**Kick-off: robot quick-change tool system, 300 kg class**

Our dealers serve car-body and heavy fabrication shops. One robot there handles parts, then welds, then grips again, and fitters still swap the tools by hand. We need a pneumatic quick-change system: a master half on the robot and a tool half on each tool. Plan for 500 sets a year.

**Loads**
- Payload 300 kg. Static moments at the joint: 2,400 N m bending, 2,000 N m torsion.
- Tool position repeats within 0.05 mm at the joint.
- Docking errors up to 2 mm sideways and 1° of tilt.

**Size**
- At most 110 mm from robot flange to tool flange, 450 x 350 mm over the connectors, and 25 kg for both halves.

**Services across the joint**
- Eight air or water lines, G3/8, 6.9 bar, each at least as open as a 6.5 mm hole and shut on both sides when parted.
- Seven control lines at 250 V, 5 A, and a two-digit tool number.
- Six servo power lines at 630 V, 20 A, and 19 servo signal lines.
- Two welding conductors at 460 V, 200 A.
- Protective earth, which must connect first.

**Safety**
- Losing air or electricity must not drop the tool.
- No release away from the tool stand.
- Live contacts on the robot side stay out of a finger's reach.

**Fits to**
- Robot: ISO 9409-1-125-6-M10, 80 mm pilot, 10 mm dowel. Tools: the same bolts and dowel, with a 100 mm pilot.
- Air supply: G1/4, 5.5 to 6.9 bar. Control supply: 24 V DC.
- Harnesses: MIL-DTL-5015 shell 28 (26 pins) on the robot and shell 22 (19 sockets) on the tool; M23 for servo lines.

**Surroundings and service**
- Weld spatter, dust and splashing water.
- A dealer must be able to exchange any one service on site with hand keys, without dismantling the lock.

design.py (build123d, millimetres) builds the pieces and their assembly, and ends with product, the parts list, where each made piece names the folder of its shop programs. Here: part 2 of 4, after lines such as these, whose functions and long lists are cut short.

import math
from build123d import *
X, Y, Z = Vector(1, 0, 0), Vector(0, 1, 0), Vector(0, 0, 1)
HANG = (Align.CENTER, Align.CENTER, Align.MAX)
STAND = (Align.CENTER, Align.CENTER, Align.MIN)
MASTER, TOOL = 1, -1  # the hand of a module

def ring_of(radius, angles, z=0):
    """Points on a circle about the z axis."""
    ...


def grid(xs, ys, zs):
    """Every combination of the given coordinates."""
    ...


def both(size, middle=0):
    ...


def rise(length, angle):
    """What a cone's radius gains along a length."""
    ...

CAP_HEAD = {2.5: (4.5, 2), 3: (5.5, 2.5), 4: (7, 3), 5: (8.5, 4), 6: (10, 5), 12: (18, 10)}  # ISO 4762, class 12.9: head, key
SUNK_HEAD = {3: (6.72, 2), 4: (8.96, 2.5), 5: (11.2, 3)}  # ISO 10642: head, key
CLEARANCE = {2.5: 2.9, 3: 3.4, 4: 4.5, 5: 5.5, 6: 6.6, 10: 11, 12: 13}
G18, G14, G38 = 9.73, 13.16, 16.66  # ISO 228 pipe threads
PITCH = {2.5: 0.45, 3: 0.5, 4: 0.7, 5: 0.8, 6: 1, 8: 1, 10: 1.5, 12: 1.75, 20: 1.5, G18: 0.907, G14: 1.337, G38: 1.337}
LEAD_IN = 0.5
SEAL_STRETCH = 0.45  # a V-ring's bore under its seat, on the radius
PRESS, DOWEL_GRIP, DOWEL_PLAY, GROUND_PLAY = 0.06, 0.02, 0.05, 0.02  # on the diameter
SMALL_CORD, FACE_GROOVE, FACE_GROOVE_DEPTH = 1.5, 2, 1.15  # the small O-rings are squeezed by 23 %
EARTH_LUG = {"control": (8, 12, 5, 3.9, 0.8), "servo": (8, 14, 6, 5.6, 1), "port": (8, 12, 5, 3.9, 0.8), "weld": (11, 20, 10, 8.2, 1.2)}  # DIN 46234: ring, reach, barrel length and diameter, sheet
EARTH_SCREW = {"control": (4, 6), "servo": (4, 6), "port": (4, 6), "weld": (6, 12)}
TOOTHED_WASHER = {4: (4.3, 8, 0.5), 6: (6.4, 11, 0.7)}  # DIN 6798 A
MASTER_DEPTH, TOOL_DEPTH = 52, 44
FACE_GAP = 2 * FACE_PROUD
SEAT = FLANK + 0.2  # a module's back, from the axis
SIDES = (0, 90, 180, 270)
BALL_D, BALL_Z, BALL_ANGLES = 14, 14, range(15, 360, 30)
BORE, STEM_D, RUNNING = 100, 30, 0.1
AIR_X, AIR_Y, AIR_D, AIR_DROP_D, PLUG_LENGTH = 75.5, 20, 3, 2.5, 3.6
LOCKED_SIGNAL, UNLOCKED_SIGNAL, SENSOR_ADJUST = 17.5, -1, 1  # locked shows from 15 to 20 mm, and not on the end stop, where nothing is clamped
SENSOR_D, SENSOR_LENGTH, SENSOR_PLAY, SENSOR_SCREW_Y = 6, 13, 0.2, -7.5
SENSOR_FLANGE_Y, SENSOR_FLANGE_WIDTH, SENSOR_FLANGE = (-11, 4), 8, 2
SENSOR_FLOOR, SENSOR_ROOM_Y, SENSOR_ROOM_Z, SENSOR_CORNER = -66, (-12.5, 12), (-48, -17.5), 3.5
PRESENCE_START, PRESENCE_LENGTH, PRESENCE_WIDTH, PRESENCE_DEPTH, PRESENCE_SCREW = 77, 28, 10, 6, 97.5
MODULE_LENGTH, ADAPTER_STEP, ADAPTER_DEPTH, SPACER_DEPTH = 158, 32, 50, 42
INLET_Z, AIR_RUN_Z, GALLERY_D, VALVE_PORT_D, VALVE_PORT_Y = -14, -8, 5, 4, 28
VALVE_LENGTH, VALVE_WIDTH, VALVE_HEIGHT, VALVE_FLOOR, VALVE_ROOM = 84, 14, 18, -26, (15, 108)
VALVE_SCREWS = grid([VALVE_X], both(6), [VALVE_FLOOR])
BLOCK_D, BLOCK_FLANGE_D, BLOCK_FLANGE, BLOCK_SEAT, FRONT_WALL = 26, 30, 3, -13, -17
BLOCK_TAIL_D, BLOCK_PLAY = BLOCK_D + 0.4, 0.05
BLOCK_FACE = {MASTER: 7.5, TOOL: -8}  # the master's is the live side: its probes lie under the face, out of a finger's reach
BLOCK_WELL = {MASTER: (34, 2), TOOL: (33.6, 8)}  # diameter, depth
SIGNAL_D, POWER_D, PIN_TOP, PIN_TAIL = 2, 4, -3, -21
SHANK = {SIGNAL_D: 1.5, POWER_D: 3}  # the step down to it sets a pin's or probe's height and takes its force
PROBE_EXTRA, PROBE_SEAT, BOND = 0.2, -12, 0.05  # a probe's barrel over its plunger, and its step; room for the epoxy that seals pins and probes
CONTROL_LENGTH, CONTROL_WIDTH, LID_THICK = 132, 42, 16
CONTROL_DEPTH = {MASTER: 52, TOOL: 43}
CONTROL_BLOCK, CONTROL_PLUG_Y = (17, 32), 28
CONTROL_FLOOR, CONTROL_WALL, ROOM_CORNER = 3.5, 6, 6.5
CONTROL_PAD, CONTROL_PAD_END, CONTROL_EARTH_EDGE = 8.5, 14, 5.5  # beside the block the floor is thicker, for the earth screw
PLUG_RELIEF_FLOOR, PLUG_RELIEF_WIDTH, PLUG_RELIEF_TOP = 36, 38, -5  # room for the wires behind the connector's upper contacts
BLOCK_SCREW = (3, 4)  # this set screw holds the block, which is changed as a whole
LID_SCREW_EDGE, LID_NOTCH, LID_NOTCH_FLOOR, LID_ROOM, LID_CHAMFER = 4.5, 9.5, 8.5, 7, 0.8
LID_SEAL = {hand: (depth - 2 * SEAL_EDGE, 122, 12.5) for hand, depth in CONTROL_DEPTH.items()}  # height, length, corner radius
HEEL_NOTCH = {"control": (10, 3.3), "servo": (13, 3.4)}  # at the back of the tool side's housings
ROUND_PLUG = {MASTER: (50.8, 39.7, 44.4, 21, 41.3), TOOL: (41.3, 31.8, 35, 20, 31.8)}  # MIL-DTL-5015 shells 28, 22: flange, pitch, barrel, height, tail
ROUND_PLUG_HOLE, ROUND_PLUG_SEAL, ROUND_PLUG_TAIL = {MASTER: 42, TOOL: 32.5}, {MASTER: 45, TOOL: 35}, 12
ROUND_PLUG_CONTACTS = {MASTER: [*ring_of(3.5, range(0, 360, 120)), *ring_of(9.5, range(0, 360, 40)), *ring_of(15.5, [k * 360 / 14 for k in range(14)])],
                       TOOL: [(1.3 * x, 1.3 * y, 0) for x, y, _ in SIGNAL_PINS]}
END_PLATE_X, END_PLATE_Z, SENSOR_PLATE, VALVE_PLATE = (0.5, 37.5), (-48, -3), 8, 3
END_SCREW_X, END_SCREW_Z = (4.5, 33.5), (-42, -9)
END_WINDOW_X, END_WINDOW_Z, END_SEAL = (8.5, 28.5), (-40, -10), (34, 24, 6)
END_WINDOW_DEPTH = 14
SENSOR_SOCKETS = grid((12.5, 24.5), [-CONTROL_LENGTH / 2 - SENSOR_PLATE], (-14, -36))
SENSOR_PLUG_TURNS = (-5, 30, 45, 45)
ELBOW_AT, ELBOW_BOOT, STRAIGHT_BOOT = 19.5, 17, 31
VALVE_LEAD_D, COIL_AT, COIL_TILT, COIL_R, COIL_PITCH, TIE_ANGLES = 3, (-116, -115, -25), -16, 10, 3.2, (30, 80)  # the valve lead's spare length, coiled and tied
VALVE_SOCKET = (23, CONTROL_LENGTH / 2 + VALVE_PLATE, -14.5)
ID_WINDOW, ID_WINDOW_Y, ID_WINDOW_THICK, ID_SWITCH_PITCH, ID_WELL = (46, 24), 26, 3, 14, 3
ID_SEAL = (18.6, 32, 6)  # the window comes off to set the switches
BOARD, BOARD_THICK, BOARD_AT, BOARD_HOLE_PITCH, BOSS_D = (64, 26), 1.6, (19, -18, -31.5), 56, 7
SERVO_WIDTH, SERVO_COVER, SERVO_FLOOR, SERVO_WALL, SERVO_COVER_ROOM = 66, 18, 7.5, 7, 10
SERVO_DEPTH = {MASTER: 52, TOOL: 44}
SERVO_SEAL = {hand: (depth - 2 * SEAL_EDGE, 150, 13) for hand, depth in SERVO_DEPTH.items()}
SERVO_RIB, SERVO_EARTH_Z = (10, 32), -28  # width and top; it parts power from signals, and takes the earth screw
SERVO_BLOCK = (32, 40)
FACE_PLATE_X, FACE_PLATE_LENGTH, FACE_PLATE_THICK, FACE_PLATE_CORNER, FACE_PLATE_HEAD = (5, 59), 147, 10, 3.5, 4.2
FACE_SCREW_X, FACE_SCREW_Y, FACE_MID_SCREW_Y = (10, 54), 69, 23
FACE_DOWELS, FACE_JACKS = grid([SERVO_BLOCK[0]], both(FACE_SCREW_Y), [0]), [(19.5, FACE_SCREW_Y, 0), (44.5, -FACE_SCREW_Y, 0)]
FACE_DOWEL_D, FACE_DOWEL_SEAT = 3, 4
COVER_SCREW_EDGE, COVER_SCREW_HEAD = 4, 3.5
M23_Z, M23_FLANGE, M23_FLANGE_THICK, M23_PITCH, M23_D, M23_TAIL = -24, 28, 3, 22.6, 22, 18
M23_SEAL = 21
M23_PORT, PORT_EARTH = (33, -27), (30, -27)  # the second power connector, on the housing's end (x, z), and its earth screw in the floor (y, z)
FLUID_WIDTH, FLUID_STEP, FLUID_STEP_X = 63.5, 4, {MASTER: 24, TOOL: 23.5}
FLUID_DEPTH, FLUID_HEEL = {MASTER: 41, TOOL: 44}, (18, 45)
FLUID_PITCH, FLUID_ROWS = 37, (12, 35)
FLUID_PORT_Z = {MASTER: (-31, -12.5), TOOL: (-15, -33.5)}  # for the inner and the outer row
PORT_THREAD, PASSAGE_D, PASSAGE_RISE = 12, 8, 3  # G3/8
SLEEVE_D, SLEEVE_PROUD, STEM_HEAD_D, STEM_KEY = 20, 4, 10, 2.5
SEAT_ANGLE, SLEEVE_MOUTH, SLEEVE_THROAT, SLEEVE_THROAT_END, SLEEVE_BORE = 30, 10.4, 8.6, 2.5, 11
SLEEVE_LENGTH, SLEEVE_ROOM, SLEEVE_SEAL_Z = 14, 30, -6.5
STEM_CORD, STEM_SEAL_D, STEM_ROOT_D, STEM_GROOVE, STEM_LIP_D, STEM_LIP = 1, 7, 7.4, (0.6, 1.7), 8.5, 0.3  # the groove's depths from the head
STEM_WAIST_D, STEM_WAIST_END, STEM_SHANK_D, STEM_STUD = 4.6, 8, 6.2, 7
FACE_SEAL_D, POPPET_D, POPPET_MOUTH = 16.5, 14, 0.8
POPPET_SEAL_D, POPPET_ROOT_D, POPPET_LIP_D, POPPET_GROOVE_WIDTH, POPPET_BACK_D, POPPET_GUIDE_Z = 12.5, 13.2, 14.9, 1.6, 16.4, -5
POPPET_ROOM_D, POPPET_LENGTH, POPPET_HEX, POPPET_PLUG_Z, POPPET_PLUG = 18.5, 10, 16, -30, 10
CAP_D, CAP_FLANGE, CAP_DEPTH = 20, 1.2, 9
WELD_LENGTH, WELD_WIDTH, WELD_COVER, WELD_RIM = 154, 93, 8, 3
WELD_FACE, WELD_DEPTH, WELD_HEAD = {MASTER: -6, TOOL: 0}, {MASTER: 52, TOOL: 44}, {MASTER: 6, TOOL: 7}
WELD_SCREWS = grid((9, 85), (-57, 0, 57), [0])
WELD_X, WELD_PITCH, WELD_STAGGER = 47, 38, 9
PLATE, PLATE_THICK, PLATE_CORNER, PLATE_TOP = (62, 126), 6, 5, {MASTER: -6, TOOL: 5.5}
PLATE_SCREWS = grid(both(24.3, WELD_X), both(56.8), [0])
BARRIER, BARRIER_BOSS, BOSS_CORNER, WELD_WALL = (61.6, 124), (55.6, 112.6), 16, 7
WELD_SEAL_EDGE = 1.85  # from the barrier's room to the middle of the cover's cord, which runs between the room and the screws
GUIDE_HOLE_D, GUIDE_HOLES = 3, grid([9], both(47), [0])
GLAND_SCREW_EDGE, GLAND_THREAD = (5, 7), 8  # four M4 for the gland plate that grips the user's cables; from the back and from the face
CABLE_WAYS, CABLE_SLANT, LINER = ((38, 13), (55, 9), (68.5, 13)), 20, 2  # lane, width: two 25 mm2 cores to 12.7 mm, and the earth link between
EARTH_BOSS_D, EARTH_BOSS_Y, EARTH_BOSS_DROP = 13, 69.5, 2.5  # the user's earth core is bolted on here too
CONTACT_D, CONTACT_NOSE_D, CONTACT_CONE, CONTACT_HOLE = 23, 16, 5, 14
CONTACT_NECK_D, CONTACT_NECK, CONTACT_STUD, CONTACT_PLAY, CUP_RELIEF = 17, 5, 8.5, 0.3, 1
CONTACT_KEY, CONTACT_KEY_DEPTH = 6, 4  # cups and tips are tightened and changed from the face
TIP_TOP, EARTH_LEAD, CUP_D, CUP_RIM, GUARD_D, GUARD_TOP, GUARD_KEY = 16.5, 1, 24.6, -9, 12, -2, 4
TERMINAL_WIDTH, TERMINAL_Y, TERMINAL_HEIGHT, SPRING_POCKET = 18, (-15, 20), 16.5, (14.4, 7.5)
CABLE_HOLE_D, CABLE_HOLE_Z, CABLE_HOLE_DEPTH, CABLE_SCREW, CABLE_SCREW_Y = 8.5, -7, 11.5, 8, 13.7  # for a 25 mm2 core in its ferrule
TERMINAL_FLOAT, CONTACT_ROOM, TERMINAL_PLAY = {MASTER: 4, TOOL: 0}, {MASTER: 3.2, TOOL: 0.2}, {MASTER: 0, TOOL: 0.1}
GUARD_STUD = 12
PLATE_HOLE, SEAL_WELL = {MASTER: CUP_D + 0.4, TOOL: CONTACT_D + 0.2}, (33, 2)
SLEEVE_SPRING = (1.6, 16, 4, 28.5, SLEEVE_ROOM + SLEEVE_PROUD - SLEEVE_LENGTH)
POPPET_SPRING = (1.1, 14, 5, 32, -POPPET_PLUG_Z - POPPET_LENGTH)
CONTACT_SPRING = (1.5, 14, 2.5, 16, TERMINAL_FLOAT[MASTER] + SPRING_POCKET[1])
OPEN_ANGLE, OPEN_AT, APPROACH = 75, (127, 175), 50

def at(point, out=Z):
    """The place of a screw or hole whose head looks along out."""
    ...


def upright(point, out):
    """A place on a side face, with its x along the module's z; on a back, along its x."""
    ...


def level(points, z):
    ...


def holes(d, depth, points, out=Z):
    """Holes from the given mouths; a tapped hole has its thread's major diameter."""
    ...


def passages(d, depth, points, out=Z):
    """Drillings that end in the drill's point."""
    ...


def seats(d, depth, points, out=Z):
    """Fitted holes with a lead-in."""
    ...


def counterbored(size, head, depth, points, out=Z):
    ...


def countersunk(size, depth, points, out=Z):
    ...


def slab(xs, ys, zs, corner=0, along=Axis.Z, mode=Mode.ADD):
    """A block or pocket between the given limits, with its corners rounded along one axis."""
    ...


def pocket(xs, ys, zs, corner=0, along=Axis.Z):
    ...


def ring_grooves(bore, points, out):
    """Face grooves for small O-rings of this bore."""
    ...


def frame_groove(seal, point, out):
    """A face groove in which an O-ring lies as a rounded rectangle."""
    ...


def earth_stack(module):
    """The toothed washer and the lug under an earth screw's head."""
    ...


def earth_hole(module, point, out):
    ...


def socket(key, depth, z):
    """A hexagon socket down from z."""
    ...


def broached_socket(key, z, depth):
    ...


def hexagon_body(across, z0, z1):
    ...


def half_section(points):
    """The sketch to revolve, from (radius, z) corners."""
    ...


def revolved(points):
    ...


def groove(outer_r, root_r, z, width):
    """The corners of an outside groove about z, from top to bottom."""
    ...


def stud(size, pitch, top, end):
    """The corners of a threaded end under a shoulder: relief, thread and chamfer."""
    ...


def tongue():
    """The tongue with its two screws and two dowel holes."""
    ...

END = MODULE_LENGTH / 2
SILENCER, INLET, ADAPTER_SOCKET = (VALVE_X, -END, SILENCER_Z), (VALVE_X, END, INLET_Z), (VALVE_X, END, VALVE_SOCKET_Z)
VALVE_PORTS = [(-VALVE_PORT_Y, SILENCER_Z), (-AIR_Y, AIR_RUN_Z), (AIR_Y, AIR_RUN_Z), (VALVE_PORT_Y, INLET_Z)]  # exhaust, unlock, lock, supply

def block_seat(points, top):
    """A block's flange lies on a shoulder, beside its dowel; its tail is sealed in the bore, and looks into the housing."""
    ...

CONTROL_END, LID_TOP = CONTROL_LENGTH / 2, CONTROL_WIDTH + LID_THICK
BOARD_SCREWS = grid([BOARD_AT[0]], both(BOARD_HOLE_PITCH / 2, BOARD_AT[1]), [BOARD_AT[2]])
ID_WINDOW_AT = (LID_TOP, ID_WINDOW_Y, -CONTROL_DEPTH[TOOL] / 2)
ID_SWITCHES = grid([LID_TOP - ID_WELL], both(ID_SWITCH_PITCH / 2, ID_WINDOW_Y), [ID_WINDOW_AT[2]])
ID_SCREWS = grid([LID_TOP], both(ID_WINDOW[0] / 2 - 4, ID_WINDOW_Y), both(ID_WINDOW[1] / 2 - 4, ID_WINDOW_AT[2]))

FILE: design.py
def control_block_at(hand):
    return CONTROL_BLOCK[0], hand * CONTROL_BLOCK[1], 0


def lid_screws(hand, x):
    return grid([x], both(CONTROL_END - LID_SCREW_EDGE), (LID_SCREW_EDGE - CONTROL_DEPTH[hand], -LID_SCREW_EDGE))


def round_plug_at(hand):
    return LID_TOP, hand * CONTROL_PLUG_Y, -CONTROL_DEPTH[hand] / 2


def round_plug_screws(hand, x):
    _, y, z = round_plug_at(hand)
    return grid([x], both(ROUND_PLUG[hand][1] / 2, y), both(ROUND_PLUG[hand][1] / 2, z))


def lid_socket_at(hand):
    return CONTROL_WIDTH + LID_THICK / 2, -hand * CONTROL_END, -CONTROL_DEPTH[hand] / 2


def end_screws(y):
    return grid(END_SCREW_X, [y], END_SCREW_Z)


def end_seal_at(side):
    return sum(END_WINDOW_X) / 2, side * CONTROL_END, sum(END_WINDOW_Z) / 2


def lid_seal_at(hand):
    return CONTROL_WIDTH, 0, -CONTROL_DEPTH[hand] / 2


def block_screw_at(hand):
    return PLUG_RELIEF_FLOOR, hand * CONTROL_BLOCK[1], BLOCK_SEAT + (LEAD_IN + BLOCK_FLANGE) / 2


def control_earth_at(hand):
    return CONTROL_PAD, 0, CONTROL_WALL + CONTROL_EARTH_EDGE - CONTROL_DEPTH[hand]


def control_housing(hand):
    depth = CONTROL_DEPTH[hand]
    slab((0, CONTROL_WIDTH), both(CONTROL_END), (-depth, 0))
    tongue()
    holes(*BLOCK_WELL[hand], [control_block_at(hand)])
    holes(4, 9, lid_screws(hand, CONTROL_WIDTH), X)
    # the wiring room with its seal, the block's seat and set screw, and the earth screw
    end, heights = CONTROL_END - CONTROL_WALL - 2, (CONTROL_WALL - depth, FRONT_WALL)
    pocket((CONTROL_PAD, CONTROL_WIDTH), both(end), heights, ROOM_CORNER, Axis.X)
    pocket((CONTROL_FLOOR, CONTROL_WIDTH), (hand * CONTROL_PAD_END, hand * end), heights, ROOM_CORNER, Axis.X)
    pocket((PLUG_RELIEF_FLOOR, CONTROL_WIDTH), both(PLUG_RELIEF_WIDTH / 2, hand * CONTROL_PLUG_Y), (heights[0], PLUG_RELIEF_TOP), ROOM_CORNER, Axis.X)
    frame_groove(LID_SEAL[hand], lid_seal_at(hand), X)
    block_seat([control_block_at(hand)], 0)
    holes(BLOCK_SCREW[0], BLOCK_SCREW[1] + 1, [block_screw_at(hand)], X)
    earth_hole("control", control_earth_at(hand), X)


def make_master_control_housing():
    with BuildPart() as housing:
        control_housing(MASTER)
        for side in (-1, 1):  # a window under each end plate
            pocket(END_WINDOW_X, (side * (CONTROL_END - END_WINDOW_DEPTH), side * CONTROL_END), END_WINDOW_Z, 4.5, Axis.Y)
            frame_groove(END_SEAL, end_seal_at(side), Y * side)
            holes(3, 6, end_screws(side * CONTROL_END), Y * side)
        with Locations(*[at(point, X) for point in BOARD_SCREWS]):  # the board's bosses
            Cylinder(BOSS_D / 2, BOARD_AT[0] - CONTROL_PAD, align=HANG)
        holes(3, 7.5, BOARD_SCREWS, X)
    return housing.part


def make_tool_control_housing():
    with BuildPart() as housing:
        control_housing(TOOL)
        width, height = HEEL_NOTCH["control"]
        pocket((0, width), both(CONTROL_END), (-CONTROL_DEPTH[TOOL], height - CONTROL_DEPTH[TOOL]))
    return housing.part


def control_lid(lid, hand):
    depth = CONTROL_DEPTH[hand]
    slab((CONTROL_WIDTH, LID_TOP), both(CONTROL_END), (-depth, 0))
    for y in both(CONTROL_END):
        for z in (-depth, 0):
            pocket((CONTROL_WIDTH + LID_NOTCH_FLOOR, LID_TOP), both(LID_NOTCH, y), both(LID_NOTCH, z), 4.5, Axis.X)
    chamfer(lid.faces().sort_by(Axis.X)[-1].edges(), LID_CHAMFER)
    holes(CLEARANCE[4], LID_THICK, lid_screws(hand, LID_TOP), X)
    pocket((CONTROL_WIDTH, CONTROL_WIDTH + LID_ROOM), both(CONTROL_END - 12), (CONTROL_WALL + 3 - depth, -CONTROL_WALL - 3), ROOM_CORNER, Axis.X)
    holes(ROUND_PLUG_HOLE[hand], LID_THICK, [round_plug_at(hand)], X)
    ring_grooves(ROUND_PLUG_SEAL[hand], [round_plug_at(hand)], X)
    holes(3, 6, round_plug_screws(hand, LID_TOP), X)
    holes(12, 8, [lid_socket_at(hand)], Y * -hand)
    passages(8, 20, [lid_socket_at(hand)], Y * -hand)


def make_master_control_lid():
    with BuildPart() as lid:
        control_lid(lid, MASTER)
    return lid.part


def make_tool_control_lid():
    with BuildPart() as lid:
        control_lid(lid, TOOL)
        pocket((LID_TOP - ID_WELL, LID_TOP), both(ID_SWITCH_PITCH, ID_WINDOW_Y), both(ID_SWITCH_PITCH / 2, ID_WINDOW_AT[2]), 4.5, Axis.X)
        frame_groove(ID_SEAL, ID_WINDOW_AT, X)
        holes(8, LID_THICK, ID_SWITCHES, X)
        holes(3, 6, ID_SCREWS, X)
    return lid.part


def make_number_window():
    with BuildPart() as window:
        with BuildSketch():
            RectangleRounded(*ID_WINDOW, 3)
            with GridLocations(ID_WINDOW[0] - 8, ID_WINDOW[1] - 8, 2, 2):
                Circle(CLEARANCE[3] / 2, mode=Mode.SUBTRACT)
        extrude(amount=ID_WINDOW_THICK)
    return window.part


def make_sensor_plate():
    with BuildPart() as plate:
        outside = -CONTROL_END - SENSOR_PLATE
        slab(END_PLATE_X, (outside, -CONTROL_END), END_PLATE_Z, 2, Axis.Y)
        counterbored(3, 3, SENSOR_PLATE, end_screws(outside), -Y)
        holes(8, SENSOR_PLATE, SENSOR_SOCKETS, -Y)
    return plate.part


def make_valve_plate():
    with BuildPart() as plate:
        slab(END_PLATE_X, (CONTROL_END, CONTROL_END + VALVE_PLATE), END_PLATE_Z, 2, Axis.Y)
        countersunk(3, VALVE_PLATE, end_screws(CONTROL_END + VALVE_PLATE), Y)
        holes(8, VALVE_PLATE, [VALVE_SOCKET], Y)
    return plate.part


def make_relay_board():
    with BuildPart() as board:
        with BuildSketch():
            Rectangle(*BOARD)
            with GridLocations(BOARD_HOLE_PITCH, 0, 2, 1):
                Circle(1.6, mode=Mode.SUBTRACT)
        extrude(amount=BOARD_THICK)
    return board.part


# ======== Servo modules
SERVO_TOP = SERVO_WIDTH + SERVO_COVER
SERVO_EARTH = (SERVO_RIB[1], 0, SERVO_EARTH_Z)


def servo_blocks(hand):
    """The power block, then the signal block."""
    return grid([SERVO_BLOCK[0]], (hand * SERVO_BLOCK[1], -hand * SERVO_BLOCK[1]), [0])


def face_screws(hand, z):
    return grid(FACE_SCREW_X, both(FACE_SCREW_Y), [z]) + [(FACE_SCREW_X[0], -hand * FACE_MID_SCREW_Y, z), (FACE_SCREW_X[1], hand * FACE_MID_SCREW_Y, z)]


def servo_cover_screws(hand, x):
    return grid([x], both(END - COVER_SCREW_EDGE), (COVER_SCREW_EDGE - SERVO_DEPTH[hand], -COVER_SCREW_EDGE))


def servo_plugs(hand):
    return [(SERVO_TOP, y, M23_Z) for _, y, _ in servo_blocks(hand)]


def servo_plug_screws(hand, x):
    return [point for _, y, z in servo_plugs(hand) for point in grid([x], both(M23_PITCH / 2, y), both(M23_PITCH / 2, z))]


def servo_port(hand):
    """The second power connector's place, on the end next to the power block."""
    return M23_PORT[0], hand * END, M23_PORT[1]


def servo_port_screws(hand, y):
    return grid(both(M23_PITCH / 2, M23_PORT[0]), [hand * y], both(M23_PITCH / 2, M23_PORT[1]))


def port_earth_at(hand):
    return SERVO_FLOOR, hand * PORT_EARTH[0], PORT_EARTH[1]


def servo_seal_at(hand):
    return SERVO_WIDTH, 0, -SERVO_DEPTH[hand] / 2


def servo_housing(hand, back_wall):
    depth = SERVO_DEPTH[hand]
    slab((0, SERVO_WIDTH), both(END), (-depth, 0))
    tongue()
    pocket((FACE_PLATE_X[0] - 0.2, FACE_PLATE_X[1] + 0.2), both(FACE_PLATE_LENGTH / 2 + 0.2), (-FACE_PLATE_THICK, 0), FACE_PLATE_CORNER)
    holes(4, -FRONT_WALL - FACE_PLATE_THICK + 1, face_screws(hand, -FACE_PLATE_THICK))
    holes(FACE_DOWEL_D - DOWEL_GRIP, FACE_DOWEL_SEAT, level(FACE_DOWELS, -FACE_PLATE_THICK))
    block_seat(servo_blocks(hand), -FACE_PLATE_THICK)
    end, heights = END - SERVO_WALL, (back_wall - depth, FRONT_WALL)  # the wiring room
    pocket((SERVO_RIB[1], SERVO_WIDTH), both(end), heights, ROOM_CORNER + 2, Axis.X)
    for side in (-1, 1):
        pocket((SERVO_FLOOR, SERVO_WIDTH), (side * SERVO_RIB[0] / 2, side * end), heights, ROOM_CORNER + 2, Axis.X)
    frame_groove(SERVO_SEAL[hand], servo_seal_at(hand), X)
    earth_hole("servo", SERVO_EARTH, X)
    earth_hole("port", port_earth_at(hand), X)
    holes(M23_TAIL + 1, SERVO_WALL + ROOM_CORNER + 2, [servo_port(hand)], Y * hand)
    ring_grooves(M23_SEAL, [servo_port(hand)], Y * hand)
    holes(2.5, 5.8, servo_port_screws(hand, END), Y * hand)
    holes(3, 7, servo_cover_screws(hand, SERVO_WIDTH), X)


def make_master_servo_housing():
    with BuildPart() as housing:
        servo_housing(MASTER, 5)
    return housing.part


def make_tool_servo_housing():
    with BuildPart() as housing:
        width, height = HEEL_NOTCH["servo"]
        servo_housing(TOOL, height + 3)
        pocket((0, width), both(END), (-SERVO_DEPTH[TOOL], height - SERVO_DEPTH[TOOL]))
    return housing.part


def face_plate(hand):
    with BuildPart() as plate:
        slab(FACE_PLATE_X, both(FACE_PLATE_LENGTH / 2), (-FACE_PLATE_THICK, 0), FACE_PLATE_CORNER)
        holes(*BLOCK_WELL[hand], servo_blocks(hand))
        holes(BLOCK_TAIL_D, FACE_PLATE_THICK, servo_blocks(hand))
        counterbored(4, FACE_PLATE_HEAD, FACE_PLATE_THICK, face_screws(hand, 0))
        holes(FACE_DOWEL_D + DOWEL_PLAY, FACE_PLATE_THICK, FACE_DOWELS)
        holes(4, FACE_PLATE_THICK, FACE_JACKS)  # tapped, to jack the plate out
    return plate.part


def make_master_face_plate():
    return face_plate(MASTER)


def make_tool_face_plate():
    return face_plate(TOOL)


def servo_cover(hand):
    depth = SERVO_DEPTH[hand]
    with BuildPart() as cover:
        slab((SERVO_WIDTH, SERVO_TOP), both(END), (-depth, 0))
        chamfer(cover.faces().sort_by(Axis.X)[-1].edges(), LID_CHAMFER)
        pocket((SERVO_WIDTH, SERVO_WIDTH + SERVO_COVER_ROOM), both(END - SERVO_WALL), (5 - depth, -8), ROOM_CORNER + 2, Axis.X)
        counterbored(3, COVER_SCREW_HEAD, SERVO_COVER, servo_cover_screws(hand, SERVO_TOP), X)
        holes(M23_TAIL + 1, SERVO_COVER, servo_plugs(hand), X)
        ring_grooves(M23_SEAL, servo_plugs(hand), X)
        holes(2.5, 5.8, servo_plug_screws(hand, SERVO_TOP), X)
    return cover.part


def make_master_servo_cover():
    return servo_cover(MASTER)


def make_tool_servo_cover():
    return servo_cover(TOOL)


# ======== Fluid blocks
def fluid_valves(hand):
    """Where the eight valves meet the face: the inner row, then the outer one on the step."""
    inner = [(FLUID_ROWS[0], hand * FLUID_PITCH * (k - 1.75), 0) for k in range(4)]
    return inner + [(FLUID_ROWS[1], hand * FLUID_PITCH * (k - 1.25), hand * FLUID_STEP) for k in range(4)]


def fluid_ports(hand):
    return [(FLUID_WIDTH, y, FLUID_PORT_Z[hand][FLUID_ROWS.index(x)]) for x, y, _ in fluid_valves(hand)]


def fluid_passages(hand, reach):
    """G3/8 ports, each drilled on to the wall of its valve's bore; a low port's passage lies high in it."""
    holes(G38, PORT_THREAD, fluid_ports(hand), X)
    for (x, _, _), (_, y, z) in zip(fluid_valves(hand), fluid_ports(hand)):
        passages(PASSAGE_D, FLUID_WIDTH - x - reach, [(FLUID_WIDTH, y, z + PASSAGE_RISE * (z == min(FLUID_PORT_Z[hand])))], X)


def sleeve_seat(r):
    """The height at which the sleeve's cone has this radius."""
    return SLEEVE_PROUD - (SLEEVE_MOUTH / 2 - r) / rise(1, SEAT_ANGLE)


def poppet_seat(r):
    return -POPPET_MOUTH - (r - POPPET_D / 2) / rise(1, SEAT_ANGLE)


def make_master_fluid_block():
    with BuildPart() as block:
        slab((0, FLUID_WIDTH), both(END), (-FLUID_DEPTH[MASTER], 0))
        slab((FLUID_STEP_X[MASTER], FLUID_WIDTH), both(END), (0, FLUID_STEP))
        slab((0, FLUID_HEEL[0]), both(END), (-FLUID_HEEL[1], 0))
        tongue()
        seats(SLEEVE_D + RUNNING, SLEEVE_ROOM, fluid_valves(MASTER))
        holes(5, SLEEVE_ROOM + STEM_STUD + 1.5, fluid_valves(MASTER))  # for the stems
        fluid_passages(MASTER, 7)
    return block.part


def make_tool_fluid_block():
    with BuildPart() as block:
        back = -FLUID_DEPTH[TOOL]
        slab((0, FLUID_WIDTH), both(END), (back, 0))
        pocket((FLUID_STEP_X[TOOL], FLUID_WIDTH), both(END), (-FLUID_STEP, 0))
        tongue()
        holes(POPPET_D, 5, fluid_valves(TOOL))
        for x, y, face in fluid_valves(TOOL):  # each valve is loaded from behind against a cone
            with Locations((x, y, face)):
                add(revolved([(0, -POPPET_MOUTH), (POPPET_D / 2, -POPPET_MOUTH), (POPPET_ROOM_D / 2, poppet_seat(POPPET_ROOM_D / 2)),
                              (POPPET_ROOM_D / 2, back), (0, back)]), mode=Mode.SUBTRACT)
            holes(20, face + POPPET_PLUG_Z + 2.3 - back, [(x, y, back)], -Z)
        fluid_passages(TOOL, 7)
    return block.part


SLEEVE_END, THROAT_END = SLEEVE_PROUD - SLEEVE_LENGTH, SLEEVE_PROUD - SLEEVE_THROAT_END
SLEEVE_SECTION = [
    (SLEEVE_MOUTH / 2, SLEEVE_PROUD), (SLEEVE_D / 2 - 0.3, SLEEVE_PROUD), (SLEEVE_D / 2, SLEEVE_PROUD - 0.3),
    *groove(SLEEVE_D / 2, SLEEVE_D / 2 - FACE_GROOVE_DEPTH, SLEEVE_SEAL_Z, FACE_GROOVE), (SLEEVE_D / 2, SLEEVE_END + LEAD_IN),
    (SLEEVE_D / 2 - LEAD_IN, SLEEVE_END), (SLEEVE_BORE / 2, SLEEVE_END), (SLEEVE_BORE / 2, THROAT_END - (SLEEVE_BORE - SLEEVE_THROAT) / 2),
    (SLEEVE_THROAT / 2, THROAT_END), (SLEEVE_THROAT / 2, sleeve_seat(SLEEVE_THROAT / 2))]


def make_valve_sleeve():
    with BuildPart() as sleeve:
        revolve(half_section(SLEEVE_SECTION), Axis.Z)
        with BuildSketch(Plane.XY.offset(SLEEVE_PROUD)):
            Circle((FACE_SEAL_D + FACE_GROOVE) / 2)
            Circle((FACE_SEAL_D - FACE_GROOVE) / 2, mode=Mode.SUBTRACT)
        extrude(amount=-FACE_GROOVE_DEPTH, mode=Mode.SUBTRACT)
    return sleeve.part


STEM_GROOVE_Z = [SLEEVE_PROUD - depth for depth in STEM_GROOVE]
STEM_WAIST_Z = STEM_GROOVE_Z[1] - STEM_LIP - (STEM_LIP_D - STEM_SHANK_D) / 2, SLEEVE_PROUD - STEM_WAIST_END
STEM_SECTION = [
    (0, SLEEVE_PROUD), (STEM_HEAD_D / 2, SLEEVE_PROUD), (STEM_HEAD_D / 2, sleeve_seat(STEM_HEAD_D / 2)),
    (SLEEVE_MOUTH / 2 - rise(STEM_GROOVE[0], SEAT_ANGLE), STEM_GROOVE_Z[0]), *[(STEM_ROOT_D / 2, z) for z in STEM_GROOVE_Z],
    (STEM_LIP_D / 2, STEM_GROOVE_Z[1]), (STEM_LIP_D / 2, STEM_GROOVE_Z[1] - STEM_LIP), (STEM_SHANK_D / 2, STEM_WAIST_Z[0]),
    *[(STEM_WAIST_D / 2, z) for z in STEM_WAIST_Z], (STEM_SHANK_D / 2, STEM_WAIST_Z[1]), (STEM_SHANK_D / 2, -SLEEVE_ROOM),
    *stud(5, PITCH[5], -SLEEVE_ROOM, -SLEEVE_ROOM - STEM_STUD)]


def make_valve_stem():  # its head holds the sleeve in, and opens the tool's poppet
    with BuildPart() as stem:
        revolve(half_section(STEM_SECTION), Axis.Z)
        broached_socket(STEM_KEY, SLEEVE_PROUD, STEM_KEY)
    return stem.part


POPPET_R, POPPET_GUIDE_R, POPPET_LIP_Z = (POPPET_D - 0.2) / 2, (POPPET_ROOM_D - 0.2) / 2, poppet_seat(POPPET_LIP_D / 2)
POPPET_GROOVE = (POPPET_LIP_Z, POPPET_LIP_Z - POPPET_GROOVE_WIDTH)
POPPET_SECTION = [
    (0, 0), (POPPET_R - 0.3, 0), (POPPET_R, -0.3), (POPPET_R, poppet_seat(POPPET_R)), (POPPET_LIP_D / 2, POPPET_LIP_Z),
    *[(POPPET_ROOT_D / 2, z) for z in POPPET_GROOVE], (POPPET_BACK_D / 2, POPPET_GROOVE[1]), (POPPET_BACK_D / 2, POPPET_GUIDE_Z),
    (POPPET_GUIDE_R, POPPET_GUIDE_Z), (POPPET_GUIDE_R, -POPPET_LENGTH), (5.7, -POPPET_LENGTH), (5.7, -POPPET_LENGTH - 2), (5.2, -POPPET_LENGTH - 2.5),
    (0, -POPPET_LENGTH - 2.5)]


def make_poppet():  # from hexagon bar: the corners guide it, and the fluid passes the flats
    with BuildPart() as poppet:
        revolve(half_section(POPPET_SECTION), Axis.Z)
        with BuildSketch():
            RegularPolygon(POPPET_HEX / 2, 6, major_radius=False)
        extrude(amount=-2 * POPPET_LENGTH, mode=Mode.INTERSECT)
    return poppet.part


def coil(wire, outer, coils, free, fitted):
    with BuildPart() as spring:
        with BuildSketch():
            Circle(outer / 2)
            Circle(outer / 2 - wire, mode=Mode.SUBTRACT)
        extrude(amount=fitted)
    return spring.part


def make_sleeve_spring():
    return coil(*SLEEVE_SPRING)


def make_poppet_spring():
    return coil(*POPPET_SPRING)


def make_contact_spring():
    return coil(*CONTACT_SPRING)


# ======== Welding modules
WELD_END = WELD_LENGTH / 2
PLATE_SEAT = {hand: top - PLATE_THICK for hand, top in PLATE_TOP.items()}
WELD_BACK = {hand: WELD_COVER - depth for hand, depth in WELD_DEPTH.items()}
LINER_TOP = {hand: back + LINER for hand, back in WELD_BACK.items()}
TERMINAL_TOP = {hand: top + TERMINAL_FLOAT[hand] + TERMINAL_HEIGHT for hand, top in LINER_TOP.items()}
TERMINAL_SHOULDER = {hand: top + TERMINAL_PLAY[hand] for hand, top in TERMINAL_TOP.items()}
CONTACT_BODY_D = {MASTER: CUP_D, TOOL: CONTACT_D}
# The cover's cord follows three sides of the barrier's room; the rectangle's fourth side lies beyond the cable window, and is left out.
WELD_SEAL = (BARRIER[0] + 0.4 + 2 * WELD_SEAL_EDGE, 2 * WELD_LENGTH, ROOM_CORNER + WELD_SEAL_EDGE)
WELD_SEAL_Y = WELD_LENGTH - BARRIER[1] / 2 - 0.2 - WELD_SEAL_EDGE


def weld_contacts(hand, z=0):
    """From the cable window inward; the middle one is earth."""
    return [(WELD_X + k * WELD_STAGGER, -hand * k * WELD_PITCH, z) for k in (-1, 0, 1)]


def terminal_places(hand, z):
    """Each terminal points along its cable's way."""
    return [Pos(point) * Rot(0, 0, 90 * (1 - hand) - hand * CABLE_SLANT * bool(k)) for k, point in enumerate(weld_contacts(hand, z))]


def weld_earth_at(hand):
    return CABLE_WAYS[1][0], hand * EARTH_BOSS_Y, TERMINAL_TOP[hand] - EARTH_BOSS_DROP


def gland_screws(hand):
    return grid(sorted({x for x, _, _ in WELD_SCREWS}), [hand * WELD_END], (WELD_BACK[hand] + GLAND_SCREW_EDGE[0], WELD_FACE[hand] - GLAND_SCREW_EDGE[1]))


def weld_housing(hand):
    face, seat, back = WELD_FACE[hand], PLATE_SEAT[hand], WELD_BACK[hand]
    with BuildPart() as housing:
        slab((0, WELD_WIDTH), both(WELD_END), (back, face))
        slab((0, WELD_RIM), both(WELD_END), (back, 0))
        tongue()
        pocket(both(PLATE[0] / 2 + 0.2, WELD_X), both(PLATE[1] / 2 + 0.2), (seat, face), PLATE_CORNER)
        pocket(both(BARRIER_BOSS[0] / 2 + 0.2, WELD_X), both(BARRIER_BOSS[1] / 2 + 0.2), (back, face), BOSS_CORNER)
        pocket(both(BARRIER[0] / 2 + 0.2, WELD_X), (-hand * (BARRIER[1] / 2 + 0.2), hand * WELD_LENGTH), (back, seat - WELD_WALL), ROOM_CORNER)
        frame_groove(WELD_SEAL, (WELD_X, hand * WELD_SEAL_Y, back), -Z)
        holes(5, WELD_WALL, level(PLATE_SCREWS, seat))
        counterbored(6, WELD_HEAD[hand], face - back, level(WELD_SCREWS, face))
        holes(4, GLAND_THREAD, gland_screws(hand), Y * hand)
        if hand == TOOL:
            holes(GUIDE_HOLE_D, 2 * GUIDE_HOLE_D, GUIDE_HOLES)
        with Locations(weld_earth_at(hand)):
            Cylinder(EARTH_BOSS_D / 2, seat - WELD_WALL - weld_earth_at(hand)[2], align=STAND)
        earth_hole("weld", weld_earth_at(hand), -Z)
    return housing.part


def make_master_weld_housing():
    return weld_housing(MASTER)


def make_tool_weld_housing():
    return weld_housing(TOOL)


def make_weld_cover():
    with BuildPart() as cover:
        slab((0, WELD_WIDTH), both(WELD_END), (-WELD_COVER, 0))
        holes(6, WELD_COVER, WELD_SCREWS)
    return cover.part


def make_weld_liner():  # bonded to the cover, which it insulates as far as the window
    with BuildPart() as liner:
        slab(both(BARRIER[0] / 2), (-BARRIER[1] / 2, WELD_END), (0, LINER))
        fillet(liner.edges().filter_by(Axis.Z).group_by(Axis.Y)[0], ROOM_CORNER)
    return liner.part


def make_weld_cover_seal():
    """The cord as it lies in its groove, with its ends at the cable window."""
    ring = Pos(0, WELD_SEAL_Y, 0) * make_frame_seal(*WELD_SEAL)
    with BuildPart() as cord:
        add(ring)
        pocket(both(WELD_WIDTH), (WELD_END, 2 * WELD_LENGTH), both(SMALL_CORD))
    return cord.part


def insulating_plate(hand):
    slab(both(PLATE[0] / 2, WELD_X), both(PLATE[1] / 2), (PLATE_SEAT[hand], PLATE_TOP[hand]), PLATE_CORNER)
    countersunk(5, PLATE_THICK, level(PLATE_SCREWS, PLATE_TOP[hand]))
    holes(PLATE_HOLE[hand], PLATE_THICK, weld_contacts(hand, PLATE_TOP[hand]))


def make_master_weld_plate():
    with BuildPart() as plate:
        insulating_plate(MASTER)
    return plate.part


def make_tool_weld_plate():
    with BuildPart() as plate:
        insulating_plate(TOOL)
        holes(*SEAL_WELL, weld_contacts(TOOL, PLATE_TOP[TOOL]))
    return plate.part


def cable_ways(hand):
    """From each terminal, past the ones in front of it, to the window."""
    ways = []
    for (lane, _), (x, y, _) in zip(CABLE_WAYS, weld_contacts(hand)):
        bend = [(lane, y + hand * (lane - x) / rise(1, CABLE_SLANT))] * (lane > x)
        ways.append([(x, y), *bend, (lane, hand * WELD_END)])
    return ways


def terminal_outline(play=0):
    with BuildSketch(mode=Mode.PRIVATE) as outline:
        with Locations((0, sum(TERMINAL_Y) / 2)):
            SlotOverall(TERMINAL_Y[1] - TERMINAL_Y[0] + play, TERMINAL_WIDTH + play, 90)
    return outline.sketch

def barrier(hand):
    """Guides the three terminals, holds them against turning and keeps them apart; they and their cables are laid in from the back."""
    seat, back, shoulder = PLATE_SEAT[hand], LINER_TOP[hand], TERMINAL_SHOULDER[hand]
    with BuildPart() as block:
        slab(both(BARRIER[0] / 2, WELD_X), both(BARRIER[1] / 2), (back, seat - WELD_WALL), ROOM_CORNER)
        slab(both(BARRIER_BOSS[0] / 2, WELD_X), both(BARRIER_BOSS[1] / 2), (back, seat), BOSS_CORNER)
        holes(CONTACT_BODY_D[hand] + CONTACT_PLAY, seat - TERMINAL_TOP[hand] - CONTACT_NECK + CONTACT_ROOM[hand], weld_contacts(hand, seat))
        holes(CONTACT_NECK_D + CONTACT_PLAY, seat - shoulder, weld_contacts(hand, seat))
        outline = terminal_outline(CONTACT_PLAY)
        with BuildSketch(Plane.XY.offset(back)):
            with Locations(*terminal_places(hand, 0)):
                add(outline)
            for points, (_, width) in zip(cable_ways(hand), CABLE_WAYS):
                for a, b in zip(points, points[1:]):
                    with Locations(Pos((Vector(a) + Vector(b)) / 2)):
                        SlotCenterToCenter(math.dist(a, b), width, math.degrees(math.atan2(b[1] - a[1], b[0] - a[0])))
        extrude(amount=shoulder - back, mode=Mode.SUBTRACT)
    return block.part


def make_master_barrier():
    return barrier(MASTER)


def make_tool_barrier():
    return barrier(TOOL)


def contact_foot(hand):
    """The neck, whose end face carries the current, and the M10 x 1 stud that draws it onto the terminal."""
    r, top = CONTACT_BODY_D[hand] / 2, TERMINAL_TOP[hand]
    return [(r, top + CONTACT_NECK + LEAD_IN), (r - LEAD_IN, top + CONTACT_NECK), (CONTACT_NECK_D / 2, top + CONTACT_NECK), (CONTACT_NECK_D / 2, top),
            *stud(10, 1, top, top - CONTACT_STUD)]


CUP_CONE_END = CUP_RIM - CONTACT_CONE
CUP_FLOOR = CUP_CONE_END - CUP_RELIEF  # the tip seats on the cone alone
CUP_SECTION = [(0, CUP_FLOOR), (CONTACT_NOSE_D / 2, CUP_FLOOR), (CONTACT_NOSE_D / 2, CUP_CONE_END), (CONTACT_D / 2, CUP_RIM), (CUP_D / 2 - LEAD_IN, CUP_RIM),
               (CUP_D / 2, CUP_RIM - LEAD_IN), *contact_foot(MASTER)]


def make_contact_cup():
    with BuildPart() as cup:
        revolve(half_section(CUP_SECTION), Axis.Z)
        broached_socket(CONTACT_KEY, CUP_FLOOR, CONTACT_KEY_DEPTH)
        holes(5, CUP_FLOOR - TERMINAL_TOP[MASTER] + CONTACT_STUD, [(0, 0, CUP_FLOOR)])
    return cup.part


GUARD_SECTION = [(0, GUARD_TOP), (GUARD_D / 2 - 1, GUARD_TOP), (GUARD_D / 2, GUARD_TOP - 1), (GUARD_D / 2, CUP_FLOOR),
                 *stud(5, PITCH[5], CUP_FLOOR, CUP_FLOOR - GUARD_STUD)]


def make_guard_post():  # keeps a finger off the live cup
    with BuildPart() as post:
        revolve(half_section(GUARD_SECTION), Axis.Z)
        broached_socket(GUARD_KEY, GUARD_TOP, GUARD_KEY)
    return post.part


def tip_floor(top):
    return top - (GUARD_TOP - CUP_CONE_END) - 1


def tip_section(top):
    return [(0, tip_floor(top)), (CONTACT_HOLE / 2, tip_floor(top)), (CONTACT_HOLE / 2, top), (CONTACT_NOSE_D / 2, top), (CONTACT_D / 2, top - CONTACT_CONE),
            *contact_foot(TOOL)]


def contact_tip(top):
    with BuildPart() as tip:
        revolve(half_section(tip_section(top)), Axis.Z)
        broached_socket(CONTACT_KEY, tip_floor(top), CONTACT_KEY_DEPTH)
    return tip.part


def make_contact_tip():
    return contact_tip(TIP_TOP)


def make_earth_tip():  # longer, so that it meets first
    return contact_tip(TIP_TOP + EARTH_LEAD)


def make_terminal():  # the cable has a hole and a set screw of its own, and stays fast while the contact is changed
    with BuildPart() as terminal:
        extrude(terminal_outline(), -TERMINAL_HEIGHT)
        holes(10, TERMINAL_HEIGHT, [(0, 0, 0)])
        holes(*SPRING_POCKET, [(0, 0, -TERMINAL_HEIGHT)], -Z)
        holes(CABLE_HOLE_D, CABLE_HOLE_DEPTH, [(0, TERMINAL_Y[1], CABLE_HOLE_Z)], Y)
        holes(8, TERMINAL_HEIGHT + CABLE_HOLE_Z, [(0, CABLE_SCREW_Y, -TERMINAL_HEIGHT)], -Z)
    return terminal.part


# ======== Bought parts
def stepped(*steps):
    """The corners of a round body from (diameter, from z, to z) steps, top to bottom."""
    return [(0, steps[0][1]), *[(d / 2, z) for d, top, end in steps for z in (top, end)], (0, steps[-1][2])]


def make_cap_screw(size, length):  # ISO 4762
    head, key = CAP_HEAD[size]
    with BuildPart() as screw:
        edge = size / 10
        revolve(half_section([(0, size), (head / 2 - edge, size), (head / 2, size - edge), (head / 2, 0), (size / 2, 0), (size / 2, edge - length),
                              (size / 2 - edge, -length), (0, -length)]), Axis.Z)
        socket(key, 0.55 * size, size)
    return screw.part


def make_sunk_screw(size, length):  # ISO 10642
    head, key = SUNK_HEAD[size]
    with BuildPart() as screw:
        revolve(half_section([(0, 0), (head / 2, 0), (size / 2, (size - head) / 2), (size / 2, -length), (0, -length)]), Axis.Z)
        socket(key, 0.44 * size, 0)
    return screw.part


def make_socket_plug(size, length, key):
    with BuildPart() as plug:
        Cylinder(size / 2, length, align=HANG)
        socket(key, length / 2, 0)
    return plug.part


def make_set_screw(size, length):  # ISO 4026
    edge = 0.12 * size
    with BuildPart() as screw:
        revolve(half_section([(0, 0), (size / 2, 0), (size / 2, edge - length), (size / 2 - edge, -length), (0, -length)]), Axis.Z)
        socket(size / 2, 0.52 * size, 0)
    return screw.part


def make_dowel(d, length):  # ISO 2338
    edge = d / 10
    return revolved([(0, length), (d / 2 - edge, length), (d / 2, length - edge), (d / 2, edge), (d / 2 - edge, 0), (0, 0)])


def make_o_ring(bore, cord):
    with BuildPart() as ring:
        Torus((bore + cord) / 2, cord / 2)
    return ring.part


def make_frame_seal(height, length, corner):
    """An O-ring as it lies in a rounded rectangle."""
    with BuildPart() as ring:
        with BuildSketch(mode=Mode.PRIVATE) as path:
            RectangleRounded(height, length, corner)
        with BuildSketch(Plane(path.wire() @ 0, z_dir=path.wire() % 0)):
            Circle(SMALL_CORD / 2)
        sweep(path=path.wire())
    return ring.part


def make_flat_ring(bore, outer, thick):
    return revolved([(bore / 2, 0), (outer / 2, 0), (outer / 2, thick), (bore / 2, thick)])


def make_ball():
    with BuildPart() as ball:
        Sphere(BALL_D / 2)
    return ball.part


def make_air_plug():
    return revolved(stepped((AIR_D + DOWEL_GRIP, 0, -PLUG_LENGTH)))


def make_piston_sensor():
    """Its barrel points along +x, and its flange has a slot along the stroke."""
    with BuildPart() as sensor:
        slab((-SENSOR_FLANGE, 0), SENSOR_FLANGE_Y, both(SENSOR_FLANGE_WIDTH / 2), SENSOR_CORNER, Axis.X)
        with Locations(at((0, 0, 0), X)):
            Cylinder(SENSOR_D / 2, SENSOR_LENGTH, align=STAND)
        with BuildSketch(upright((0, SENSOR_SCREW_Y, 0), X)):
            SlotCenterToCenter(2 * SENSOR_ADJUST, CLEARANCE[3])
        extrude(amount=-SENSOR_FLANGE, mode=Mode.SUBTRACT)
    return sensor.part


def make_presence_sensor():
    with BuildPart() as sensor:
        slab((PRESENCE_START, PRESENCE_START + PRESENCE_LENGTH), both(PRESENCE_WIDTH / 2), (-PRESENCE_DEPTH, 0), 2)
        countersunk(3, PRESENCE_DEPTH, [(PRESENCE_SCREW, 0, 0)])
    return sensor.part


def make_valve():
    """The valve's block between its two solenoids, with its four ports up on z = 0."""
    with BuildPart() as valve:
        slab(both(VALVE_WIDTH / 2), both(VALVE_LENGTH / 2), (-VALVE_HEIGHT, 0), 1, Axis.Y)
        holes(CLEARANCE[3], VALVE_HEIGHT, [(0, y, 0) for _, y, _ in VALVE_SCREWS])
        holes(VALVE_PORT_D, VALVE_HEIGHT / 3, [(0, y, 0) for y, _ in VALVE_PORTS])
    return valve.part


def make_silencer():
    with BuildPart() as silencer:
        revolve(half_section([(0, 25), (3.5, 25), (5.2, 4), (G18 / 2, 4), (G18 / 2, -6), (2.5, -6), (2.5, 20), (0, 20)]), Axis.Z)
        hexagon_body(11, 0, 4)
        holes(5, 4, [(0, 0, 4)])
    return silencer.part


def make_probe(d):
    top = FACE_GAP - PIN_TOP  # a spring contact at its working length: free, its plunger stands 1 mm higher, an earth probe's 2 mm
    return revolved(stepped((d, top, top - 3), (d + PROBE_EXTRA, top - 3, PROBE_SEAT), (SHANK[d], PROBE_SEAT, PIN_TAIL)))


def make_block_seal():
    r, well, top = BLOCK_D / 2, BLOCK_WELL[MASTER][1], BLOCK_FACE[MASTER]
    return revolved([(r - SEAL_STRETCH, top), (r + 1.5, top), (r + 2, top - 1), (r + 2, 1.2), (r + 3.9, 2.2), (r + 4.3, 1.6), (r + 2.6, 0), (r + 2.6, -well),
                     (r - SEAL_STRETCH, -well)])


def make_contact_seal():
    r = CONTACT_D / 2
    return revolved([(r - SEAL_STRETCH, 0.5), (r + 2, 0.5), (r + 4, 2), (r + 4.8, 1.6), (r + 3.5, 0), (r + 4.8, -1), (r + 4.8, -2), (r - SEAL_STRETCH, -2)])


def make_earth_lug(module):  # the barrel points along +x
    ring, reach, length, barrel, thick = EARTH_LUG[module]
    with BuildPart() as lug:
        with BuildSketch():
            Circle(ring / 2)
            Rectangle(reach - length / 2, barrel / 2, align=(Align.MIN, Align.CENTER))
            Circle(TOOTHED_WASHER[EARTH_SCREW[module][0]][0] / 2, mode=Mode.SUBTRACT)
        extrude(amount=thick)
        with Locations(at((reach, 0, barrel / 2 + 0.1), X)):
            Cylinder(barrel / 2, length, align=HANG)
    return lug.part


def make_cable_tie():
    """Round two turns of the valve lead."""
    with BuildPart() as tie:
        with BuildSketch():
            SlotCenterToCenter(COIL_PITCH, VALVE_LEAD_D + 2)
            SlotCenterToCenter(COIL_PITCH, VALVE_LEAD_D, mode=Mode.SUBTRACT)
        extrude(amount=1.25, both=True)
    return tie.part


def make_port_cap():
    r = (G38 + PRESS) / 2
    return revolved([(r - 1.2, CAP_FLANGE), (CAP_D / 2, CAP_FLANGE), (CAP_D / 2, 0), (r, 0), (r, -CAP_DEPTH / 2), (r - 1, -CAP_DEPTH), (0, -CAP_DEPTH),
                     (0, 1 - CAP_DEPTH), (r - 2.2, 1 - CAP_DEPTH)])


def plug_flange(side, thick, pitch, size):
    slab(both(side / 2), both(side / 2), (0, thick), 3)
    holes(CLEARANCE[size], thick, grid(both(pitch / 2), both(pitch / 2), [thick]))


def make_round_plug(hand):
    side, pitch, barrel, height, tail = ROUND_PLUG[hand]
    with BuildPart() as plug:
        plug_flange(side, 3, pitch, 3)
        revolve(half_section(stepped((barrel, 3 + height, 0), (tail, 0, -ROUND_PLUG_TAIL))), Axis.Z)
        holes(barrel - 4, 14 if hand == MASTER else 2, [(0, 0, 3 + height)])
        if hand == MASTER:
            with Locations(*level(ROUND_PLUG_CONTACTS[hand], height - 11)):
                Cylinder(0.8, 9, align=STAND)
        else:
            holes(1.8, 8, level(ROUND_PLUG_CONTACTS[hand], 1 + height))
    return plug.part


def make_angled_m23():
    """Its mouth looks along -x."""
    with BuildPart() as plug:
        plug_flange(M23_FLANGE, M23_FLANGE_THICK, M23_PITCH, 2.5)
        revolve(half_section(stepped((M23_D, 33, 0), (M23_TAIL, 0, -8))), Axis.Z)
        chamfer(plug.edges().sort_by(Axis.Z)[-1], 1)
        with Locations(at((0, 0, 21), -X)):
            add(revolved(stepped((21, 35, 33), (23, 33, 27), (21, 27, 25), (24, 25, 19), (21.5, 19, 0))))
        holes(19, 14, [(-35, 0, 21)], -X)
    return plug.part


def make_straight_m23(neck):
    """A receptacle with its fluted coupling nut."""
    with BuildPart() as plug:
        plug_flange(M23_FLANGE, M23_FLANGE_THICK, M23_PITCH, 2.5)
        revolve(half_section([(0, neck + 14), (11.5, neck + 14), (11.5, neck + 19), (13, neck + 19), (14, neck + 18), (14, neck + 2), (12.5, neck), (12.5, neck - 2),
                              (M23_D / 2, neck - 2), (M23_D / 2, 0), (M23_TAIL / 2, 0), (M23_TAIL / 2, -8), (0, -8)]), Axis.Z)
        holes(3, 15.5, ring_of(14.7, range(15, 375, 30), neck + 19))
    return plug.part


def make_m8_socket():
    with BuildPart() as part:
        revolve(half_section(stepped((8, 9, -6), (5, -6, -9))), Axis.Z)
        hexagon_body(9.5, 0, 3)
    return part.part


def make_m8_nut():
    return revolved([(0, 15), (3.5, 15), (3.5, 13), (4.8, 13), (4.8, 3.5), (4, 3.5), (4, 9), (0, 9)])


def make_angled_m8():
    """The moulded elbow on its nut; the cable leaves along +x."""
    with BuildPart() as plug:
        revolve(half_section([(0, ELBOW_AT + 4.5), (3.5, ELBOW_AT + 4.5), (4.7, ELBOW_AT + 3), (4.7, 15), (0, 15)]), Axis.Z)
        with Locations(at((0, 0, ELBOW_AT), X)):
            add(revolved([(0, ELBOW_BOOT), (2.5, ELBOW_BOOT), (3.4, 9), (3.8, 0), (0, 0)]))
    return plug.part


def make_straight_m8():
    return revolved([(0, STRAIGHT_BOOT), (2.6, STRAIGHT_BOOT), (4, 24), (4.3, 15), (0, 15)])


def make_m12_socket(height):
    with BuildPart() as part:
        revolve(half_section(stepped((13, height, 0), (12, 0, -6), (7, -6, -11))), Axis.Z)
        if height > 4:
            hexagon_body(14, 0, 4)
        holes(10, 3, [(0, 0, height)])
    return part.part


def make_m12_insert():
    with BuildPart() as insert:
        Cylinder(5, 2.5, align=STAND)
        holes(1.2, 2, ring_of(2.5, range(45, 405, 90), 2.5))
    return insert.part


def make_number_switch():
    with BuildPart() as switch:
        revolve(half_section(stepped((10, 2, 0), (8, 0, -5), (6.5, -5, -11))), Axis.Z)
        pocket(both(3), both(0.4), (1, 2))
    return switch.part


# ======== Places
HANDS = (MASTER, TOOL)
HALF = {MASTER: Pos(0, OPEN_AT[0], TOOL_DEPTH + OPEN_AT[1]) * Rot(180 - OPEN_ANGLE, 0, 0), TOOL: Pos(0, 0, TOOL_DEPTH)}


def on_ledge(master_side, back=SEAT):
    return {hand: HALF[hand] * Rot(0, 0, hand * master_side) * Pos(back, 0, 0) for hand in HANDS}


SERVO, FLUID, ADAPTER, WELD = (on_ledge(side) for side in SIDES)
CONTROL = on_ledge(180, SEAT + ADAPTER_STEP)
LEDGES = [module[hand] for hand in HANDS for module in (SERVO, FLUID, WELD, ADAPTER, CONTROL)]
SIGNAL_BLOCKS = {hand: [CONTROL[hand] * Pos(control_block_at(hand)), SERVO[hand] * Pos(servo_blocks(hand)[1])] for hand in HANDS}
POWER_BLOCK = {hand: SERVO[hand] * Pos(servo_blocks(hand)[0]) for hand in HANDS}
VALVES = {hand: [FLUID[hand] * Pos(point) for point in fluid_valves(hand)] for hand in HANDS}
CONTACTS = {hand: [WELD[hand] * Pos(point) for point in weld_contacts(hand)] for hand in HANDS}
BLOCKS = [block for hand in HANDS for block in (*SIGNAL_BLOCKS[hand], POWER_BLOCK[hand])]
TERMINALS = [WELD[hand] * place for hand in HANDS for place in terminal_places(hand, TERMINAL_TOP[hand])]
EARTH_PADS = {  # each lug points at the earth contact
    "control": {hand: CONTROL[hand] * Plane(control_earth_at(hand), x_dir=Y * hand, z_dir=X).location for hand in HANDS},
    "servo": {hand: SERVO[hand] * Plane(SERVO_EARTH, x_dir=Y * hand, z_dir=X).location for hand in HANDS},
    "port": {hand: SERVO[hand] * Plane(port_earth_at(hand), x_dir=Y * hand, z_dir=X).location for hand in HANDS},  # this one points at its connector
    "weld": {hand: WELD[hand] * Plane(weld_earth_at(hand), x_dir=Y * -hand, z_dir=-Z).location for hand in HANDS}}
IN_GROOVE = Pos(0, 0, SMALL_CORD / 2 - FACE_GROOVE_DEPTH)
COIL = HALF[MASTER] * Pos(COIL_AT) * Rot(COIL_TILT, 0, 0)
TIES = [COIL * Rot(0, -angle, 0) * Plane((COIL_R, -COIL_PITCH * ((90 - angle) % 360 + 180) / 360, 0), x_dir=Y, z_dir=Z).location for angle in TIE_ANGLES]
SENSOR_PLUGS = [CONTROL[MASTER] * Plane(point, x_dir=(-X).rotate(Axis.Y, -turn), z_dir=-Y).location for point, turn in zip(SENSOR_SOCKETS, SENSOR_PLUG_TURNS)]
VALVE_PLUGS = [CONTROL[MASTER] * at(VALVE_SOCKET, Y), ADAPTER[MASTER] * at(ADAPTER_SOCKET, Y)]
LID_SOCKET = {hand: CONTROL[hand] * at(lid_socket_at(hand), Y * -hand) for hand in HANDS}
LID_SOCKET_HEIGHT = {MASTER: 1.5, TOOL: 13}
M23 = {hand: [SERVO[hand] * Plane(point, x_dir=Z, z_dir=X).location for point in servo_plugs(hand)]
       + [SERVO[hand] * Plane(servo_port(hand), x_dir=-X, z_dir=Y * hand).location] for hand in HANDS}  # power, signals, and power on the housing's end
ROUND = {hand: CONTROL[hand] * at(round_plug_at(hand), X) for hand in HANDS}
BOARD_PLACE = CONTROL[MASTER] * Plane(BOARD_AT, x_dir=Y, z_dir=X).location


def each(place, points, out=Z):
    return [place * at(point, out) for point in points]


def on_earth_pads(module, layers):
    """The places on top of so many of washer and lug."""
    return [pad * Pos(0, 0, sum(earth_stack(module)[:layers])) for pad in EARTH_PADS[module].values()]


def on_coil(angle):
    """A point of the coiled lead, and its heading; the coil begins at 90 degrees, and winds clockwise."""
    x, z, _ = ring_of(1, [angle])[0]
    return (COIL_R * x, COIL_PITCH * (angle - 90) / 360, COIL_R * z), (z, -COIL_PITCH / (2 * math.pi * COIL_R), -x)


def spot(place, point=(0, 0, 0)):
    return [round(v, 3) for v in (place * Pos(point)).position]


def way(place, direction):
    return [round(v, 6) for v in (place * Pos(direction)).position - place.position]


def copies(name, first, last=None):
    """Copies 1 to first of a piece, or first to last."""
    return [f"{name}-{k}" for k in (range(1, first + 1) if last is None else range(first, last + 1))]


def put(names, place, direction=Z, travel=60, **more):
    return {"put": [names] if isinstance(names, str) else names, "from": way(place, direction), "travel": travel, **more}


def stretch(names):
    # O-rings are stretched over an outside groove, and folded into an inside one
    return {"put": [names] if isinstance(names, str) else names, "in_place": "opened"}


def thread(size, top, end, male=True, pitch=None):
    return {"male": male, "d": size, "pitch": pitch or PITCH[size], "from": [0, 0, top], "to": [0, 0, end]}


def made(name, material, finish, **more):
    return {name: {"folder": name.lower().replace(" ", "_"), "material": material, "finish": finish, **more}}


def bought(name, what, finish=None, material=None, grams=None, **more):
    more.update({key: value for key, value in (("finish", finish), ("material", material), ("grams", grams)) if value})
    return {name: {"bought": what, **more}}


def frame_seal(name, height, length, corner):
    """The stock O-ring that is a little shorter than its groove."""
    around = 2 * (height + length) - (8 - 2 * math.pi) * corner
    return bought(name, f"O-ring of {math.floor(around / math.pi - SMALL_CORD)} mm bore and {SMALL_CORD} mm cord, laid in a rounded rectangle", "black rubber",
                  "rubber NBR", round(around / 450, 1))


def cable(body, d, finish, *legs):
    """A cable through (place, point, direction) legs."""
    return {"d": d, "finish": finish, "through": [[body, spot(place, point), way(place, Vector(direction).normalized())] for place, point, direction in legs]}


if __name__ == "__main__":
    M, T = HALF[MASTER], HALF[TOOL]
